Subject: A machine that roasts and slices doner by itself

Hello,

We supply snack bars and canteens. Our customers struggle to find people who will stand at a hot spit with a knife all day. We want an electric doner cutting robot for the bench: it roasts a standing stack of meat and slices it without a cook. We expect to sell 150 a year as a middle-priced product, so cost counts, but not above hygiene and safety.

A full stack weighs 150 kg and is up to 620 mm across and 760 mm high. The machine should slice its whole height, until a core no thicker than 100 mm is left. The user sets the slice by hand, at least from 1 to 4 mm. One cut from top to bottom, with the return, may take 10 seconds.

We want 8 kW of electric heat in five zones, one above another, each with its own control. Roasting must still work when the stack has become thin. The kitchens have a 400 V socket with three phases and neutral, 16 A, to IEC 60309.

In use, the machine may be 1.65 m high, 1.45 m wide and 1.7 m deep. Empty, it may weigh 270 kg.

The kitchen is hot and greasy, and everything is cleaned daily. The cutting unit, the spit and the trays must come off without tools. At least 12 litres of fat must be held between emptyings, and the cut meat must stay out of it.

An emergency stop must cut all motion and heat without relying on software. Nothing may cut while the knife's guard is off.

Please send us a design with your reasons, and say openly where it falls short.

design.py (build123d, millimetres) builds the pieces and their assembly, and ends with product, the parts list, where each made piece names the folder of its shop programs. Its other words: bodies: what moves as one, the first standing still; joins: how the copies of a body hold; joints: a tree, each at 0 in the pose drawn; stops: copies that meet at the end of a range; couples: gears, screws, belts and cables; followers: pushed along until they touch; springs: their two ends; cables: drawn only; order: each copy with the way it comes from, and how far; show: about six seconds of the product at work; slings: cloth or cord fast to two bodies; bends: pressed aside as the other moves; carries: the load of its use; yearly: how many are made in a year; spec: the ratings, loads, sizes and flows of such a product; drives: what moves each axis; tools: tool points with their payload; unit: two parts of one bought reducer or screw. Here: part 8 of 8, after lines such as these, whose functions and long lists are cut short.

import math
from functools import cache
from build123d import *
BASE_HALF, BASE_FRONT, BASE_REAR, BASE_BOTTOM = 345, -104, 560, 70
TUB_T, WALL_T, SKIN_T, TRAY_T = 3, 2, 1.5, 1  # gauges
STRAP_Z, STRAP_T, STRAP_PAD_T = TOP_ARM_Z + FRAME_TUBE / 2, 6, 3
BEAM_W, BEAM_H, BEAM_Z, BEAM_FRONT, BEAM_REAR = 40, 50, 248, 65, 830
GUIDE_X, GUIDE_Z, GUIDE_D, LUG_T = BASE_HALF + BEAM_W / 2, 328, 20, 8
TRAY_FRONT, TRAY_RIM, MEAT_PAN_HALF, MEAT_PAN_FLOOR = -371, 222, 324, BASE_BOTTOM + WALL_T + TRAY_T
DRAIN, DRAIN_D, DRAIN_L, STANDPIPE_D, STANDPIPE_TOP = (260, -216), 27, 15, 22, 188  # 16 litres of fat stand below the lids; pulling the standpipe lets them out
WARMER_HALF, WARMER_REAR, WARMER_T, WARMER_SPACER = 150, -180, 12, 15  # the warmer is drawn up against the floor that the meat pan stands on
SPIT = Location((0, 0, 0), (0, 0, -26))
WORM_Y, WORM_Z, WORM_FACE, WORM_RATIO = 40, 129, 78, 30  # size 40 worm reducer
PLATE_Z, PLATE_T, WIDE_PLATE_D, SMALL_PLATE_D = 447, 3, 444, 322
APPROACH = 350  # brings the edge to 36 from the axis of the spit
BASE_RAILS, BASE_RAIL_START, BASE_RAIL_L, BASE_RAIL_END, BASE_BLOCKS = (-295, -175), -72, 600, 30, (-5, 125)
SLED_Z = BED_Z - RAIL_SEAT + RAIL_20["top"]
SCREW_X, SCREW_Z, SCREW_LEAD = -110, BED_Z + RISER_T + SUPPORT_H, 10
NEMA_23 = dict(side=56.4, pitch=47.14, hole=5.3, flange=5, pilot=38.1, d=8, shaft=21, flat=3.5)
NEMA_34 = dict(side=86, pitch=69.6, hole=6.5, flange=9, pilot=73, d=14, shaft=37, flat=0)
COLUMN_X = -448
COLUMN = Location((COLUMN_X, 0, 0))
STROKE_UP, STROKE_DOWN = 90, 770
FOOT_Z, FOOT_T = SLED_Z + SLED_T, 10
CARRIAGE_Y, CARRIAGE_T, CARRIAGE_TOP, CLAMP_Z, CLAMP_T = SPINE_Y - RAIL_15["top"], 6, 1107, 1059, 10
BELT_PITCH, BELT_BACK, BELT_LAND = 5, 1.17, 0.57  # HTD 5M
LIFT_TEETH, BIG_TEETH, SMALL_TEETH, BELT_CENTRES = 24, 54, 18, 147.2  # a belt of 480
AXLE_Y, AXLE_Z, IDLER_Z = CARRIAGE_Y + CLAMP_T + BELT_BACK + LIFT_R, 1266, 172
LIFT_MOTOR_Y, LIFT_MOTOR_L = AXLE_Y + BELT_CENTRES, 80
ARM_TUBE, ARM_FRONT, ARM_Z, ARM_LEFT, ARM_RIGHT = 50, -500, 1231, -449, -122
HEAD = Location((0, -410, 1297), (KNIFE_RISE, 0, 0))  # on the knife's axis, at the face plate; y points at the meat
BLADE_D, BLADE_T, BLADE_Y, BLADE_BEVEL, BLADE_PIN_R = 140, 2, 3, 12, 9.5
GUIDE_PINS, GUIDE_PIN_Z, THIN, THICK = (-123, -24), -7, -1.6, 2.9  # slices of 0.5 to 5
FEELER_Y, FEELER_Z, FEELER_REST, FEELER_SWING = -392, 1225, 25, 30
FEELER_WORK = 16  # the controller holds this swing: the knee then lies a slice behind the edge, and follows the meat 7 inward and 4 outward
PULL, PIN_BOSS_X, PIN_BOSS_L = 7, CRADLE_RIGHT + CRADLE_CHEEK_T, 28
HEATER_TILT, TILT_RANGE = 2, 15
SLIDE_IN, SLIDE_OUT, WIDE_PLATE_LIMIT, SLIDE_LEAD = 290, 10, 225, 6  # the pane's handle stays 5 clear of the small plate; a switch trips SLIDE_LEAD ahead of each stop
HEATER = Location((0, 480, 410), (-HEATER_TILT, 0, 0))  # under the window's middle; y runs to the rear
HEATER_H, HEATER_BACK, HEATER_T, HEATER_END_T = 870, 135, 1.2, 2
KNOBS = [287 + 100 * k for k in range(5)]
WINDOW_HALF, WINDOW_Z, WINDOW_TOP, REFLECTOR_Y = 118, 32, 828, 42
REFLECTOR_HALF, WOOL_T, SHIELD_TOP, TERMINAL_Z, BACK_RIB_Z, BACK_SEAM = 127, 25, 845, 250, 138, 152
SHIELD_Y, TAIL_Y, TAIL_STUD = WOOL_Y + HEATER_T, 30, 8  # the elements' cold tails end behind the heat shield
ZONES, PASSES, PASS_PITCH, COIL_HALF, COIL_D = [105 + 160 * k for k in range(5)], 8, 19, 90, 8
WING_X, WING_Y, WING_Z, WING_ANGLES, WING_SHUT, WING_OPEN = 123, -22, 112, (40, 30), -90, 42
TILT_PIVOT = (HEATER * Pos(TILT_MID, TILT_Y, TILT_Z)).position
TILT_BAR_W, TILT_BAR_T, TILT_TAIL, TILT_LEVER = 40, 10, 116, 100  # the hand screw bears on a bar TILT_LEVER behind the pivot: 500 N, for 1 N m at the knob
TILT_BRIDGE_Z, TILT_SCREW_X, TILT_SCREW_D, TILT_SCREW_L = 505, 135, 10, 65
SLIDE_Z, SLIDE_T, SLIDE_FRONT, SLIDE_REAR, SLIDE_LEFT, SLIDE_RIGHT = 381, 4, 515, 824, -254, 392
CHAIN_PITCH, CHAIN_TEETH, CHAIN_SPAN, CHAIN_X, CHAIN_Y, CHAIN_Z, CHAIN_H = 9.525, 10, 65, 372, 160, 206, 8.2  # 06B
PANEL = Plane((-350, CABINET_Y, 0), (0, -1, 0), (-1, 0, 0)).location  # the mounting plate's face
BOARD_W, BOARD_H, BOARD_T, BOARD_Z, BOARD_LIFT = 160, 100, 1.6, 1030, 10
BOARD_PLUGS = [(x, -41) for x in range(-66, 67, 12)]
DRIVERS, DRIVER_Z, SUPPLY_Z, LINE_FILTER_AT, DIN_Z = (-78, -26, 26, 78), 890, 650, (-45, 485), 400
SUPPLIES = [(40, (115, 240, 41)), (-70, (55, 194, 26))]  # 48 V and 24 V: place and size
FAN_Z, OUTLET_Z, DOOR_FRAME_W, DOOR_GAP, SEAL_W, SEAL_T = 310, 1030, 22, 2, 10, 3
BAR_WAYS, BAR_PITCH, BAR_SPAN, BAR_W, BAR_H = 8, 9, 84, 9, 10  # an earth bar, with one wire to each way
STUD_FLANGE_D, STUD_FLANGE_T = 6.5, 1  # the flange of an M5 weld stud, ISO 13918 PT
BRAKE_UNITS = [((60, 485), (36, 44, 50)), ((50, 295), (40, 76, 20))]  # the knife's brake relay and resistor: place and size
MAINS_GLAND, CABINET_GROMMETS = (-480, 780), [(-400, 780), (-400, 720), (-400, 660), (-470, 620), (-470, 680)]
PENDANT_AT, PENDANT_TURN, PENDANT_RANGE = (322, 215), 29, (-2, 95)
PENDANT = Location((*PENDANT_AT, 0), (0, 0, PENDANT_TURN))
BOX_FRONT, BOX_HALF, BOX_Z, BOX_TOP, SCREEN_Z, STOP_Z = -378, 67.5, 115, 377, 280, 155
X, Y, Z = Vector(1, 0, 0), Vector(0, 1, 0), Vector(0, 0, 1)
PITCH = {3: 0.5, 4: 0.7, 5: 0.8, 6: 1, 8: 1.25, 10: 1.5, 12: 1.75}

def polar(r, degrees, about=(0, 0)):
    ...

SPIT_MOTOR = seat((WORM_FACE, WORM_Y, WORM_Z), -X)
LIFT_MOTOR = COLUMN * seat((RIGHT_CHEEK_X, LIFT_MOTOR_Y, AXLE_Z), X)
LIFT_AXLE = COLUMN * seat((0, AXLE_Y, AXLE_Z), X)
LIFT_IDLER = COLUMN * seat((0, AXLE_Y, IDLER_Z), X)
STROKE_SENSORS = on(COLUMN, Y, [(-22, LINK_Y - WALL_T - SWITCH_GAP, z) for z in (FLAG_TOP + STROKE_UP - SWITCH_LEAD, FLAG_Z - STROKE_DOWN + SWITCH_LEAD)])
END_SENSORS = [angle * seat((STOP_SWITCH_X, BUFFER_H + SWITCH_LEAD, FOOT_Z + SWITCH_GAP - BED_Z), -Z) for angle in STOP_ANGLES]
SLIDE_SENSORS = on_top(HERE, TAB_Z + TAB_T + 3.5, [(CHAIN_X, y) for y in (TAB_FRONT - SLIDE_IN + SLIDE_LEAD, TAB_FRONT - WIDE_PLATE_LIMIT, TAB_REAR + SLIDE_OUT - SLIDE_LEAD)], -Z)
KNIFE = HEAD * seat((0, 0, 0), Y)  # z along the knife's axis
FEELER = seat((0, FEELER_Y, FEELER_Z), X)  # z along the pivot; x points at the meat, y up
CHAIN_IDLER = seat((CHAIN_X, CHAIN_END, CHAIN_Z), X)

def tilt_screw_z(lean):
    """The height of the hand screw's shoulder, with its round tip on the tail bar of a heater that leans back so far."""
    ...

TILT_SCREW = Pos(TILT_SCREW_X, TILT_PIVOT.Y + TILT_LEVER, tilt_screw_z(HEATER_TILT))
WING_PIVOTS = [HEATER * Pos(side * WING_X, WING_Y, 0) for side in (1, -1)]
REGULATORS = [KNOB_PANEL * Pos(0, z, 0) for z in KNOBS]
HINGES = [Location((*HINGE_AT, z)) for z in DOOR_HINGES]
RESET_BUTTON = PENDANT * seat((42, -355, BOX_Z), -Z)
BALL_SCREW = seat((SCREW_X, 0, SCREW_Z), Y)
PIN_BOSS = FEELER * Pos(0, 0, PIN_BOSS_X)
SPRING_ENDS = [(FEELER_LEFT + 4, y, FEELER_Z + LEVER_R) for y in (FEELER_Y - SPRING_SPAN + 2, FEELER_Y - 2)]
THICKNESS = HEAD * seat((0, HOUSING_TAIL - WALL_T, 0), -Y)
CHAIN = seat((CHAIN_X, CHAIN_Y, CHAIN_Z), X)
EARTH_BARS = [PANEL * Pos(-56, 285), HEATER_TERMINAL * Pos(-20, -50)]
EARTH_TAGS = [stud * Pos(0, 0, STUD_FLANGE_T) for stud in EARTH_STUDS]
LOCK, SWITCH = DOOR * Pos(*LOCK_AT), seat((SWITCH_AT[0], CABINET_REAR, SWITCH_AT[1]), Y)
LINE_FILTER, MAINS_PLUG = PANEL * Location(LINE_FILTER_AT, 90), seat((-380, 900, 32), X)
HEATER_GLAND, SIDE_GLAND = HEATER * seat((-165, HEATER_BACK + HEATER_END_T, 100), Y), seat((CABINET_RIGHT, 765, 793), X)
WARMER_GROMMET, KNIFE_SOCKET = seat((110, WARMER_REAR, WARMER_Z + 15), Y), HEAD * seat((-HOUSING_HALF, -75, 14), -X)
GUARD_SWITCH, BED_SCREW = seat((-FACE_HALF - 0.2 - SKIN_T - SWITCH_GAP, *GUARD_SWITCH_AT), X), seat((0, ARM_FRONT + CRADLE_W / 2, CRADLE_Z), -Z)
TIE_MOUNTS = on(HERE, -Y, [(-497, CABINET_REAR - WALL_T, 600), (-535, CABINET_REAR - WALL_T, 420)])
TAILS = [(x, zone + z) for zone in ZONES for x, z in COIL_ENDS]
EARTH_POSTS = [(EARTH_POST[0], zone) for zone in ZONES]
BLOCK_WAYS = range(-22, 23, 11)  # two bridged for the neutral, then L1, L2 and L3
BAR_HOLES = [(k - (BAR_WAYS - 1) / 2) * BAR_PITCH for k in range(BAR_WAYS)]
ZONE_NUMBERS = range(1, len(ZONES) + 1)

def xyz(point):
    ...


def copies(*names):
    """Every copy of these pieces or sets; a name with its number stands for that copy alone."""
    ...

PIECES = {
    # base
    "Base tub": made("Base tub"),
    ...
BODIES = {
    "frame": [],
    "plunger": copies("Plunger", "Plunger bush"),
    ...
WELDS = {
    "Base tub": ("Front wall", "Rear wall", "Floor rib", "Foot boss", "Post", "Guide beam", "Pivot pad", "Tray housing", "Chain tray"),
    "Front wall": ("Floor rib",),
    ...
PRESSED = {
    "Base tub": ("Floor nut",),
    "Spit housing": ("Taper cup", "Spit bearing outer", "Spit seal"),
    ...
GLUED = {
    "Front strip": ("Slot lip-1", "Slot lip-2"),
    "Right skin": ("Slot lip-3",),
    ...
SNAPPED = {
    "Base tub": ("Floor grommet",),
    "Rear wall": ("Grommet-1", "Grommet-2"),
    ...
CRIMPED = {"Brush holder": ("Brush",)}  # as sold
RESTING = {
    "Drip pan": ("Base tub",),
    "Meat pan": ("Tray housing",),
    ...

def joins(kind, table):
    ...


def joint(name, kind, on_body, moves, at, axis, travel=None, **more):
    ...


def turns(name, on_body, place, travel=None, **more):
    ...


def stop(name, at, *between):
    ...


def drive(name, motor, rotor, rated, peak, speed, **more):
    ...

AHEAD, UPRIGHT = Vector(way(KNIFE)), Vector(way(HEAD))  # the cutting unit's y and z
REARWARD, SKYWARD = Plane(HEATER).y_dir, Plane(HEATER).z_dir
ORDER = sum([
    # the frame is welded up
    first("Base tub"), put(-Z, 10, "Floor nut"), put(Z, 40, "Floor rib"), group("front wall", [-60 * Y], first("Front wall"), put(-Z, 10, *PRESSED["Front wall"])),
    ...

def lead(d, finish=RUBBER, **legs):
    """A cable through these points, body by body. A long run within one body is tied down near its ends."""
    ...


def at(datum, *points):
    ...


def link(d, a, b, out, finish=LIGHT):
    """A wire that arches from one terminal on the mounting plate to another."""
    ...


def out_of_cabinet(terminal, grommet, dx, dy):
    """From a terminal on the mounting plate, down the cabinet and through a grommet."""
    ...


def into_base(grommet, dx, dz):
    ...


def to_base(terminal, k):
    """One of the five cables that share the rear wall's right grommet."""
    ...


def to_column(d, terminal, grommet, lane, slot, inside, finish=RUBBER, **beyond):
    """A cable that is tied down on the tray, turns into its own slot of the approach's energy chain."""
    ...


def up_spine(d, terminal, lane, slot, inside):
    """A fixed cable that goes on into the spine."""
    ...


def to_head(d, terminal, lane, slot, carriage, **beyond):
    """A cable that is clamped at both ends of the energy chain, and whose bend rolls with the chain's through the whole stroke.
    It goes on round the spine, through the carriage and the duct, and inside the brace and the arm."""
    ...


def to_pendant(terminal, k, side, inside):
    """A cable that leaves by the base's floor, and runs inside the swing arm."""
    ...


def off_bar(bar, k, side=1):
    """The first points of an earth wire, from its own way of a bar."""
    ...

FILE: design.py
def heater_core(k, finish, *end):
    """A core of the heater's cable, in glass sleeving from the gland on."""
    u, v = polar(4, 72 * k)
    return lead(3, finish, heater=[HEATER_GLAND * Pos(u, v, -10)] + at(HEATER, (-162 + u, 108, 104 - v), (-140 + u, 94 - v, 135), (-95 + u, 100 - v, 195)) + list(end))


EARTH_WIRE, HOT_WIRE = "green and yellow plastic", "white glass fibre"  # in the heater: nickel wire 1.5 mm2 in glass fibre, 350 C
DRIVER_TAPS = [[(x - 8.5, DRIVER_Z + v, 84 if k < 3 else 69) for v in (-40, 0, 40)] for k, x in enumerate(DRIVERS)]  # motor, supply, signals
SUPPLY_TAPS = [[(x - w / 2 + 8.5, SUPPLY_Z + v, deep + 9) for v in (-70, 40, 70)] for x, (w, _, deep) in SUPPLIES]  # mains, then two outputs
BOARD_TAPS = [(x, BOARD_Z + y, BOARD_LIFT + 9) for x, y in BOARD_PLUGS]
BREAKER, CONTACTOR, RELAY, TERMINALS, CONTROL = ([(x, DIN_Z + side * v, w) for side in (1, -1)] for x, v, w in ((-60, 33, 58), (-9, 31, 67), (26, 40, 92), (62, 22, 30), (95, 33, 53)))
EARTH_TAPS = [xyz(PANEL.inverse() * EARTH_BARS[0] * Pos(x, -BAR_W / 2, BAR_H / 2)) for x in BAR_HOLES]
BRAKE_TAPS = [[(u + du, v - w / 2 + 8.5, deep + 9) for du in (-14, 0, 14)] for (u, v), (w, _, deep) in BRAKE_UNITS]  # the relay: motor, coil and driver, resistor
PHASES = [BLOCK_WAYS[2 + k % 3] for k in range(len(ZONES))]  # zones 1 and 4 on L1, 2 and 5 on L2, 3 on L3
FILTER_TAPS = [(LINE_FILTER_AT[0] + u, LINE_FILTER_AT[1] - 16.5, 49) for u in (28, -28)]
REGULATOR_TAPS = [[knob * Pos(x, 0, -HEATER_T - 26) for x in (-10, 10)] for knob in REGULATORS]
CAP_Y, BLOCK_Y = REFLECTOR_Y + TAIL_Y + 10, SHIELD_Y + 20  # where the heater's wires end
# Rails: 400 V 3N 14 A from the plug, main switch and breaker, through the contactor, to the five regulators and their elements (7 A each),
#   and through a 2 A fuse in the terminal row to the warmer. Each of these loads lies between a phase and the neutral, at 230 V:
#   L1 zones 1 and 4 (13.9 A), L2 zones 2 and 5 (13.9 A), L3 zone 3, pilot lamp, warmer and controls (10 A); the neutral carries 14 A at most.
#   230 V 10 A from the control breaker and the filter: the 24 V supply, and through the contactor's fourth pole the 48 V supply.
#   48 V 21 A: the three stepper drivers (spit 4.2 A, approach 2.8 A, stroke 5.5 A in the windings, 7 A from the rail at most), and through a 10 A fuse
#   in the terminal row the knife's driver (3.9 A rated, 9.8 A peak; its cable has 3 x 1 mm2 in a screen, for continuous flexing).
#   24 V 8.4 A: main board, touch panel, fan, stop relay and guard switch.
#   Safe 24 V 2 A: from a fuse of its own on the board, through a contact of the stop relay, to the stroke's brake (0.5 A), the slide motor's bridge (0.6 A, limited to 1.15 A)
#   and the coil of the knife's brake relay (0.06 A).
#   The main board makes 5 V, gives step and direction, and reads the five end switches, the stroke's two switches, the encoder, the feeler's angle sensor
#   and the safe rail; RS-485 runs to the touch panel. Its plugs differ in series or pin count wherever their pin-outs differ; inlet, stop relay and slide motor have plugs of 5 A or more.
#   The stop button's two channels, in series with the guard switch's two outputs, and the reset button go by cables of their own to the stop relay. It drops the contactor
#   (heater, 48 V) and the safe rail, so that all five drives go dead and both brakes act with no help from the controller; only the reset button brings them back.
#   The knife's three phases pass the brake relay, which at rest lays them on the resistor: 9.7 A and 0.9 N m at first, and the blade stands after 0.8 s.
#   Earth goes from the mains lead to the cabinet's bar, and from there by a way and a wire each to mounting plate, door, base, column and terminal row (heater, warmer, supplies).
#   The heater's earth core ends on a second bar, with a way each for its case and for the five elements' sheaths.
CABLES = [
    lead(13, frame=[MAINS_PLUG, (-425, 898, 28), (-475, 860, 36), (-480, 800, 80), (*MAINS_GLAND, 140), (*MAINS_GLAND, 205), (*MAINS_GLAND, 280), (-475, 790, 420), SWITCH * Pos(0, 20, -35)]),  # mains
    lead(4, EARTH_WIRE, frame=[SWITCH * Pos(10, 20, -35), (-462, 786, 430), (-440, 780, 350)] + off_bar(0, 1)[::-1]),  # from the main switch's earth terminal
    lead(8, frame=[SWITCH * Pos(5, 0, -WALL_T - 56)] + at(PANEL, (-52, 505, 112), (-60, 460, 90), BREAKER[0])),
    lead(4, "blue plastic", frame=[SWITCH * Pos(-10, 0, -WALL_T - 56)] + at(PANEL, (-40, 515, 135), (50, 480, 120), (62, 440, 70), TERMINALS[0])),  # neutral
    link(5, BREAKER[1], CONTACTOR[1], 112), link(5, CONTACTOR[0], TERMINALS[0], 132), link(3, RELAY[0], CONTACTOR[0], 118),
    lead(3, EARTH_WIRE, frame=off_bar(0, 4) + at(PANEL, (-25, 322, 42), (35, 330, 45), (62, 356, 48), TERMINALS[1])), lead(3, EARTH_WIRE, frame=off_bar(0, 5) + at(EARTH_TAGS[4], (-16, -6, 18), (-4, 0, 1))),
    link(3, BREAKER[1], CONTROL[1], 140), link(3, CONTROL[0], FILTER_TAPS[0], 130), link(3, FILTER_TAPS[1], SUPPLY_TAPS[1][0], 80), link(3, FILTER_TAPS[1], CONTACTOR[1], 150), link(3, CONTACTOR[0], SUPPLY_TAPS[0][0], 105),
    *[link(4, SUPPLY_TAPS[0][2], taps[1], 112) for taps in DRIVER_TAPS[:3]], *[link(3, BOARD_TAPS[1 + k], taps[2], 108) for k, taps in enumerate(DRIVER_TAPS)],
    link(5, SUPPLY_TAPS[0][1], TERMINALS[0], 120), link(5, TERMINALS[1], DRIVER_TAPS[3][1], 140),  # the knife's 48 V, through its fuse
    link(5, DRIVER_TAPS[3][0], BRAKE_TAPS[0][1], 118), link(3, RELAY[0], BRAKE_TAPS[0][1], 108), link(5, BRAKE_TAPS[0][2], BRAKE_TAPS[1][2], 160),  # the knife's brake
    link(3, SUPPLY_TAPS[1][1], BOARD_TAPS[0], 150), link(3, SUPPLY_TAPS[1][2], RELAY[0], 125), link(4, RELAY[0], BOARD_TAPS[5], 155),
    lead(3, frame=at(PANEL, SUPPLY_TAPS[1][1], (-85, 680, 80), (-100, 645, 135)) + at(TIE_MOUNTS[0], (0, 25, 12), (0, 0, 6.5), (0, -30, 14)) + [(-505, 800, 520), (-525, 800, 480)],
         door=at(TIE_MOUNTS[1], (0, 30, 14), (0, 0, 6.5)) + [(-537, 812, 400), (-538, 780, 390), (-538, 740, FAN_Z + 60)]),  # fan
    lead(3, EARTH_WIRE, frame=out_of_cabinet(EARTH_TAPS[3], 2, -6, -4) + into_base(0, -6, -4)[:-1] + [(-190, 544, 160), (-160, 540, 150), (-75, 542, 146), EARTH_TAGS[2] * Pos(-14, 0, 12), EARTH_TAGS[2] * Pos(-4, 0, 1)]),
    to_column(3, EARTH_TAPS[2], 0, (-6.5, -3), -22, [(-22, 136, 152), (-26, 130, FOOT_Z + FOOT_T + STUD_FLANGE_T + 1)], EARTH_WIRE),
    lead(6, frame=to_base(DRIVER_TAPS[0][0], 1) + [(-60, 420, 175), (100, 200, 160), (150, 100, 135), (150, WORM_Y + 28, WORM_Z)]),  # spit motor
    lead(6, frame=out_of_cabinet(DRIVER_TAPS[1][0], 2, 4, 4) + into_base(0, 4, 4) + [(-165, 505, 186), (-122, 500, 178), (SCREW_X, 500, SCREW_Z + NEMA_23["side"] / 2)]),  # approach motor
    lead(3, frame=out_of_cabinet(BOARD_TAPS[6], 2, -5, 3) + into_base(0, -5, 3) + [(-220, 505, 184)] + at(END_SENSORS[1], (0, 0, -48), (0, 0, -28))),  # end switches
    lead(3, frame=out_of_cabinet(BOARD_TAPS[6], 2, 0, -5) + into_base(0, 0, -5) + [(-195, 440, 185), (-205, 20, 185)] + at(END_SENSORS[0], (0, 0, -48), (0, 0, -28))),
    *[lead(3, frame=out_of_cabinet(BOARD_TAPS[7], 0, 4 * k - 4, 0) + [(x, BEAM_REAR + 40, z + 4 * k) for x, z in ((-330, 120), (-205, 130), (-160, 215), (-96, 254), (-35, 215), (20, 150), (290, 192))]
           + [(CHAIN_X, BEAM_REAR + 30, 284 - 5 * k), (CHAIN_X, BEAM_REAR + 2, 284 - 5 * k), sensor * Pos(0, -18, -51 + 5 * k), sensor * Pos(0, 0, -28)]) for k, sensor in enumerate(SLIDE_SENSORS)],
    lead(4, frame=to_base(BOARD_TAPS[8], 0) + [(-60, 460, 195), (250, 380, 205), (325, 300, CHAIN_Z), (325, CHAIN_Y + 94, CHAIN_Z)]),  # slide motor
    lead(6, frame=to_base(TERMINALS[1], 2) + [(-60, 400, 165), (215, 150, 100), (215, 0, 100), (135, -50, 105), (110, -60, 70), (110, -85, 48), (110, -150, 54), WARMER_GROMMET, WARMER_GROMMET * Pos(0, 0, -10), (110, -205.5, BASE_BOTTOM - WARMER_T / 2)]),  # warmer
    to_pendant(BOARD_TAPS[9], 3, -1, [(-3, -322, 190), (0, -330, 240), (0, BOX_FRONT + 36, 262)]),  # touch panel
    to_pendant(RELAY[1], 4, 1, [(5, -318, 160), (6, BOX_FRONT + SKIN_T + 42, STOP_Z)]),  # stop and reset
    lead(3, pendant=at(PENDANT, (12, BOX_FRONT + SKIN_T + 42, STOP_Z), (24, -324, 165), (40, -345, 165)) + [RESET_BUTTON * Pos(0, 0, -28)]),
    # The heater's cable hangs free between its two glands: it is 640 long, and they are 515 apart at the far end of the slide.
    lead(11, frame=at(PANEL, TERMINALS[0], (62, 450, 100), (-20, 600, 120), (-70, 740, 90), (-70, 790, 40)) + at(SIDE_GLAND, (0, 0, -12), (0, 0, 35)) + [(-245, 772, 770), (-205, 810, 650), (-185, 835, 490)],
         heater=[(-172, 800, 420), (-165, 745, 435), (-165, 700, 487)] + at(HEATER_GLAND, (0, 0, 32), (0, 0, -10))),
    heater_core(0, EARTH_WIRE, *off_bar(1, 1)[::-1]),
    *[heater_core(1 + k, HOT_WIRE if k else "blue glass fibre", *at(HEATER, (x - 12, 104, 222 - 4 * k), (x, 100, TERMINAL_Z - 10), (x, BLOCK_Y, TERMINAL_Z - 6))) for k, x in enumerate(BLOCK_WAYS[1:])],  # N, L1, L2, L3
    *[lead(3, HOT_WIRE, heater=at(HEATER, (x, BLOCK_Y, TERMINAL_Z + 6), (x + 8, 106 + 3 * k, TERMINAL_Z + 8), (70, 112 + 3 * k, TERMINAL_Z), (185 + 4 * k, 115, TERMINAL_Z - 10), (200 + 4 * k, 85, z - 25)) + [taps[0]])
      for k, (x, z, taps) in enumerate(zip(PHASES, KNOBS, REGULATOR_TAPS))],
    *[lead(3, HOT_WIRE, heater=[taps[1]] + at(HEATER, (195, 85, (z + high) / 2), (140, 100, high), (x + 9, CAP_Y, high))) for z, (x, high), taps in zip(KNOBS, TAILS[1::2], REGULATOR_TAPS)],

    *[lead(3, HOT_WIRE, heater=at(HEATER, (x - 9, CAP_Y, low), (65, 100, low), (45 - 5 * k, 108, (low + TERMINAL_Z) / 2), (neutral + 5, 108, TERMINAL_Z + 6), (neutral, BLOCK_Y, TERMINAL_Z + 6)))
      for k, (x, low) in enumerate(TAILS[::2]) for neutral in [BLOCK_WAYS[k % 2]]],
    *[lead(2, HOT_WIRE, heater=at(HEATER, (x, BLOCK_Y, TERMINAL_Z + 6 * side), (x + 8, 112, TERMINAL_Z + 6 * side - 6), (70, 104, 205 + 2 * side), (220, 90, 75 + 2 * side), (263, 74, 60 + 2 * side)))
      for x, side in ((BLOCK_WAYS[0], -1), (BLOCK_WAYS[-1], 1))],  # pilot lamp, from the neutral to L3
    lead(3, EARTH_WIRE, heater=off_bar(1, 0, -1) + at(EARTH_TAGS[0], (16, -12, 18), (4, 0, 1))),
    *[lead(3, EARTH_WIRE, heater=off_bar(1, 3 + k, 1 if z < TERMINAL_Z + 50 else -1) + at(HEATER, (52 - 4 * k, 96, z + math.copysign(22, TERMINAL_Z + 50 - z)), (x - 22, 84, z), (x - 4, REFLECTOR_Y + TAIL_Y + 1, z)))
      for k, (x, z) in enumerate(EARTH_POSTS)],  # each element's sheath
    lead(4, EARTH_WIRE, frame=off_bar(0, 0) + at(PANEL, (-95, 312, 70), (-100, 318, 140), (-102, 350, 176)), door=[TIE_MOUNTS[1] * Pos(0, 0, 10), EARTH_TAGS[1] * Pos(8, -10, 16), EARTH_TAGS[1] * Pos(4, 0, 1)]),
    up_spine(7, DRIVER_TAPS[2][0], (0, 4), -11.5, [(-6, 20, 215), (-4, 28, 1190), (-4, 32, 1225), (-4, 48, 1252), (-4, LIFT_MOTOR_Y - NEMA_34["side"] / 2, 1262)]),  # lift motor
    up_spine(3, BOARD_TAPS[10], (-6.5, 1), -18, [(-46, 34, 215), (-48, 36, 1190), (-48, 38, 1228), (-54, 60, 1248), (-56, 86, 1254)]),  # brake
    up_spine(3, BOARD_TAPS[10], (-2, -5), -5, [(-46, 24, 215), (-48, 26, 1190), (-48, 26, 1228), (-52, 15, 1255), (-50, AXLE_Y + 19, AXLE_Z)]),  # encoder
    *[up_spine(3, BOARD_TAPS[11], lane, 3 - 4 * k, [(-14 + 4 * k, 12, 205)] + [COLUMN.inverse() * point for point in at(switch, (0, 25, -48), (0, 5, -41), (0, 0, -28))])
      for k, (switch, lane) in enumerate(zip(STROKE_SENSORS, ((6.5, 0), (3, -5))))],  # the stroke's switches
    to_head(4, BOARD_TAPS[11], 1.2, 16, [(-195, -474, 1256), (-174, -464, 1256), (-170, -450, 1256), (-170, -415, 1245), (-166, FEELER_Y - 4, FEELER_Z), (ARM_RIGHT - 28, FEELER_Y, FEELER_Z)]),  # angle sensor
    to_head(4, RELAY[1], 6, 21.5, [(-225, -469, 1256), (-204, -462, 1256), (-200, -450, 1256), (-196, -424, 1260), (-172, -405, 1266), GUARD_SWITCH * Pos(0, 0, -62)]),  # guard switch
    to_head(6.5, BRAKE_TAPS[0][0], -5, 9.5, [(-150, -477, 1257), (-125, -475, 1257), (-110, -475, 1257), (-95, -463, 1259), (-92, -440, 1272)], cutter=at(KNIFE_SOCKET, (48, 0, 34), (38, 0, 25), (26, 0, 24))),  # knife motor
    lead(5, cutter=[KNIFE_SOCKET * Pos(0, 0, -8)] + at(HEAD, (-32, -76, 12), (-20, -78, 7))),
]
STRIP_TURN = 10  # the spit's step from one strip to the next: 44 wide on a stack of 500
product = {
    "name": "Doner slicing robot, five electric zones",
    "yearly": 150,
    "pieces": PIECES,
    "bodies": BODIES,
    "joins": joins("weld", WELDS) + joins("press", PRESSED) + joins("glue", GLUED) + joins("snap", SNAPPED) + joins("crimp", CRIMPED) + joins("rests", RESTING),
    "joints": [
        turns("spit", "frame", SPIT),
        turns("spit rotor", "frame", SPIT_MOTOR),
        joint("plunger", "slide", "frame", "plunger", (0, 0, STRAP_Z), Z, (-8, 100), comes_out=True, holds_by=copies("Wing screw", "Plunger")),
        joint("approach", "slide", "frame", "approach", (BASE_RAILS[0], 0, SLED_Z), Y, (0, APPROACH)),
        turns("ball screw", "frame", BALL_SCREW),
        # Where the splash shield stands over a meat plate, the controller ends the stroke above that plate.
        joint("stroke", "slide", "approach", "carriage", (COLUMN_X, CARRIAGE_Y, CLAMP_Z), Z, (-STROKE_DOWN, STROKE_UP)),
        turns("lift axle", "approach", LIFT_AXLE),
        turns("lift idler", "approach", LIFT_IDLER),
        turns("lift rotor", "approach", LIFT_MOTOR),
        joint("thickness", "slide", "carriage", "cutter", KNIFE, AHEAD, (THIN, THICK)),
        turns("thickness knob", "cutter", THICKNESS, (-360 * THICK, -360 * THIN), holds_by=copies("Thickness spring", "Housing tail")),
        turns("knife", "cutter", KNIFE),
        turns("feeler", "carriage", FEELER, (-FEELER_SWING, 0)),
        joint("pull pin", "slide", "carriage", "pull pin", PIN_BOSS, X, (0, PULL)),
        # With the wide plate on, the fourth end switch halts the slide at WIDE_PLATE_LIMIT; it goes on once that plate is pulled out by its slot, which no joint here shows
        joint("heater slide", "slide", "frame", "slide", (GUIDE_X, SLIDE_FRONT, GUIDE_Z), Y, (-SLIDE_IN, SLIDE_OUT)),
        turns("sprocket", "frame", CHAIN),
        turns("idler sprocket", "frame", CHAIN_IDLER),
        # The hand screw sets the tilt and bears the heater's weight; the two star knobs only lock it. Once the heater is upright it rests on their studs, and the screw turns on and out.
        joint("tilt screw", "screw", "slide", "tilt screw", TILT_SCREW, Z, [round(360 * (z - TILT_SCREW.position.Z) / PITCH[TILT_SCREW_D]) for z in (tilt_screw_z(TILT_RANGE), TILT_BRIDGE_Z + TILT_BAR_T + TILT_SCREW_L + 1)],
              pitch=PITCH[TILT_SCREW_D], comes_out=True),
        joint("tilt", "hinge", "slide", "heater", TILT_PIVOT, -X, (-HEATER_TILT, TILT_RANGE - HEATER_TILT), holds_by=copies("Star knob-1", "Tilt stand-1")),
        joint("right wing", "hinge", "heater", "right wing", WING_PIVOTS[0], SKYWARD, (WING_SHUT - WING_ANGLES[0], WING_OPEN - WING_ANGLES[0]), holds_by=copies("Wing spring-1", "Right wing")),
        joint("left wing", "hinge", "heater", "left wing", WING_PIVOTS[1], -SKYWARD, (WING_SHUT - WING_ANGLES[1], WING_OPEN - WING_ANGLES[1]), holds_by=copies("Wing spring-2", "Left wing")),
        *[turns(f"knob {k}", "heater", knob, holds_by=[f"Regulator-{k}", f"Regulator spindle-{k}"]) for k, knob in zip(ZONE_NUMBERS, REGULATORS)],
        joint("door", "hinge", "frame", "door", HINGES[0], -Z, (0, 166), after={"lock": 90}, holds_by="hand"),
        turns("lock", "door", LOCK, holds_by=copies("Lock", "Lock plug")),
        turns("pendant", "frame", PENDANT, PENDANT_RANGE, holds_by=copies("Pendant spring", "Pendant hub")),
    ],
    "stops": [
        stop("approach", 0, "Sled", "Buffer-1"), stop("approach", APPROACH, "Sled", "Buffer-2"),
        stop("stroke", -STROKE_DOWN, "Lift carriage", "Lift buffer-1"), stop("stroke", STROKE_UP, "Lift carriage", "Lift buffer-2"),
        stop("heater slide", -SLIDE_IN, "Roller-1", "Track stop screw"), stop("heater slide", SLIDE_OUT, "Bush-2", "Rear lug"),
        stop("thickness", THIN, "Motor housing", "Guide screw-1"), stop("thickness", THICK, "Motor housing", "Guide screw-1"),
        stop("feeler", -FEELER_SWING, "Feeler lever", "Stop pin"), stop("feeler", 0, "Feeler lever", "Stop pin"),
        stop("pull pin", 0, "Pin nut", "Pin boss"), stop("pull pin", PULL, "Pull pin", "Pin boss"), stop("plunger", -8, "Plunger", "Top sleeve"),
        stop("tilt", -HEATER_TILT, "Star knob-1", "Tilt stand-1"), stop("tilt", TILT_RANGE - HEATER_TILT, "Star knob-1", "Tilt stand-1"),
        *[stop("pendant", end, "Pendant hub", "Pendant stop") for end in PENDANT_RANGE],
    ],
    "couples": [
        {"follows": "spit rotor", "drive": "spit", "ratio": WORM_RATIO, "between": copies("Reducer worm", "Reducer wheel"), "unit": True},
        {"follows": "ball screw", "drive": "approach", "ratio": -360 / SCREW_LEAD, "between": copies("Ball screw", "Ball nut"), "unit": True},
        {"follows": "lift axle", "drive": "stroke", "ratio": -360 / (LIFT_TEETH * BELT_PITCH), "between": copies("Lift pulley", "Clamp block"), "belt": "Lift belt-1"},
        {"follows": "lift idler", "drive": "lift axle", "between": copies("Lift idler", "Lift pulley"), "belt": "Lift belt-1"},
        {"follows": "lift rotor", "drive": "lift axle", "between": copies("Motor pulley", "Big pulley"), "belt": "Motor belt-1"},
        {"follows": "sprocket", "drive": "heater slide", "ratio": -360 / (CHAIN_TEETH * CHAIN_PITCH), "between": copies("Sprocket", "Chain tab"), "belt": "Chain-1"},
        {"follows": "idler sprocket", "drive": "sprocket", "between": copies("Idler sprocket", "Sprocket"), "belt": "Chain-1"},
        {"follows": "thickness", "drive": "thickness knob", "ratio": -PITCH[6] / 360, "between": copies("Thickness nut", "Thickness screw")},
    ],
    "followers": [{"joint": "tilt", "between": copies("Tail bar", "Tilt screw"), "toward": -1}],
    "springs": [
        {"copy": "Feeler spring-1", "from": ["carriage", xyz(SPRING_ENDS[0])], "to": ["feeler", xyz(SPRING_ENDS[1])]},
        {"copy": "Pin spring-1", "from": ["pull pin", xyz(PIN_BOSS * Pos(0, 0, 1))], "to": ["carriage", xyz(PIN_BOSS * Pos(0, 0, PIN_BOSS_L - 3))]},
    ],
    "slings": [["Energy chain-1", "approach", "carriage"], ["Approach chain-1", "frame", "approach"]],
    "bends": [["Brush-1", "Sled-1"], ["Slot lip-2", "Cable duct-1"], ["Slot lip-4", "Cable duct-1"]],
    "drives": [
        drive("spit", "Spit motor", "Spit rotor", 45, 54, 36),  # at the hub; the ball coupling passes 0.13 N m for each kg that stands on it, and lets go above that
        drive("approach", "Approach motor", "Approach rotor", 500, 1000, 100),
        drive("stroke", "Lift motor", "Lift rotor", 400, 650, 300, brake=True),
        drive("knife", "Knife motor", "Knife rotor", 0.36, 0.9, 24000),
        drive("heater slide", "Slide motor", "Slide motor shaft", 200, 320, 16),
    ],
    "tools": [
        {"on": "Blade-1", "at": xyz(KNIFE * Pos(0, 0, BLADE_Y + BLADE_T)), "payload_kg": 2},
        {"on": "Wide plate-1", "at": [0, 0, PLATE_Z + PLATE_T], "payload_kg": 150},  # the stack stands on the plate, round the bar
    ],
    "carries": [{"on": copies("Wide plate"), "newtons": 1500}],
    "cables": CABLES,
    "order": ORDER,
    "show": [
        {"move": {"heater slide": -160, "spit": 90, "approach": 110, "knife": 720}, "seconds": 1.4},
        {"move": {"feeler": -FEELER_WORK, "approach": 125, "knife": 1080}, "seconds": 0.4},
        {"move": {"stroke": -620, "approach": 160, "knife": 3600}, "seconds": 2},
        {"move": {"feeler": 0, "approach": 60, "knife": 3960}, "seconds": 0.5},
        {"move": {"stroke": 0, "spit": 90 + STRIP_TURN, "knife": 4680}, "seconds": 1.2},
        {"move": {"heater slide": 0, "approach": 0, "spit": 180, "knife": 5040}, "seconds": 1},
    ],
    "spec": {"grams": 218000, "size": [None, None, 1470], "volts": 400, "watts": 8700,  # heater 8000, warmer 300, drives 400
             "flows": [{"of": "fat", "bar": 0, "in": [*DRAIN, STANDPIPE_TOP - 3], "out": [*DRAIN, MEAT_PAN_FLOOR - DRAIN_L + 3], "bore": 16}],  # the overflow
             "hot": {copy: degrees for name, degrees in (("Element", 750), ("Tile", 450), ("Warmer", 85)) for copy in copies(name)}},
}
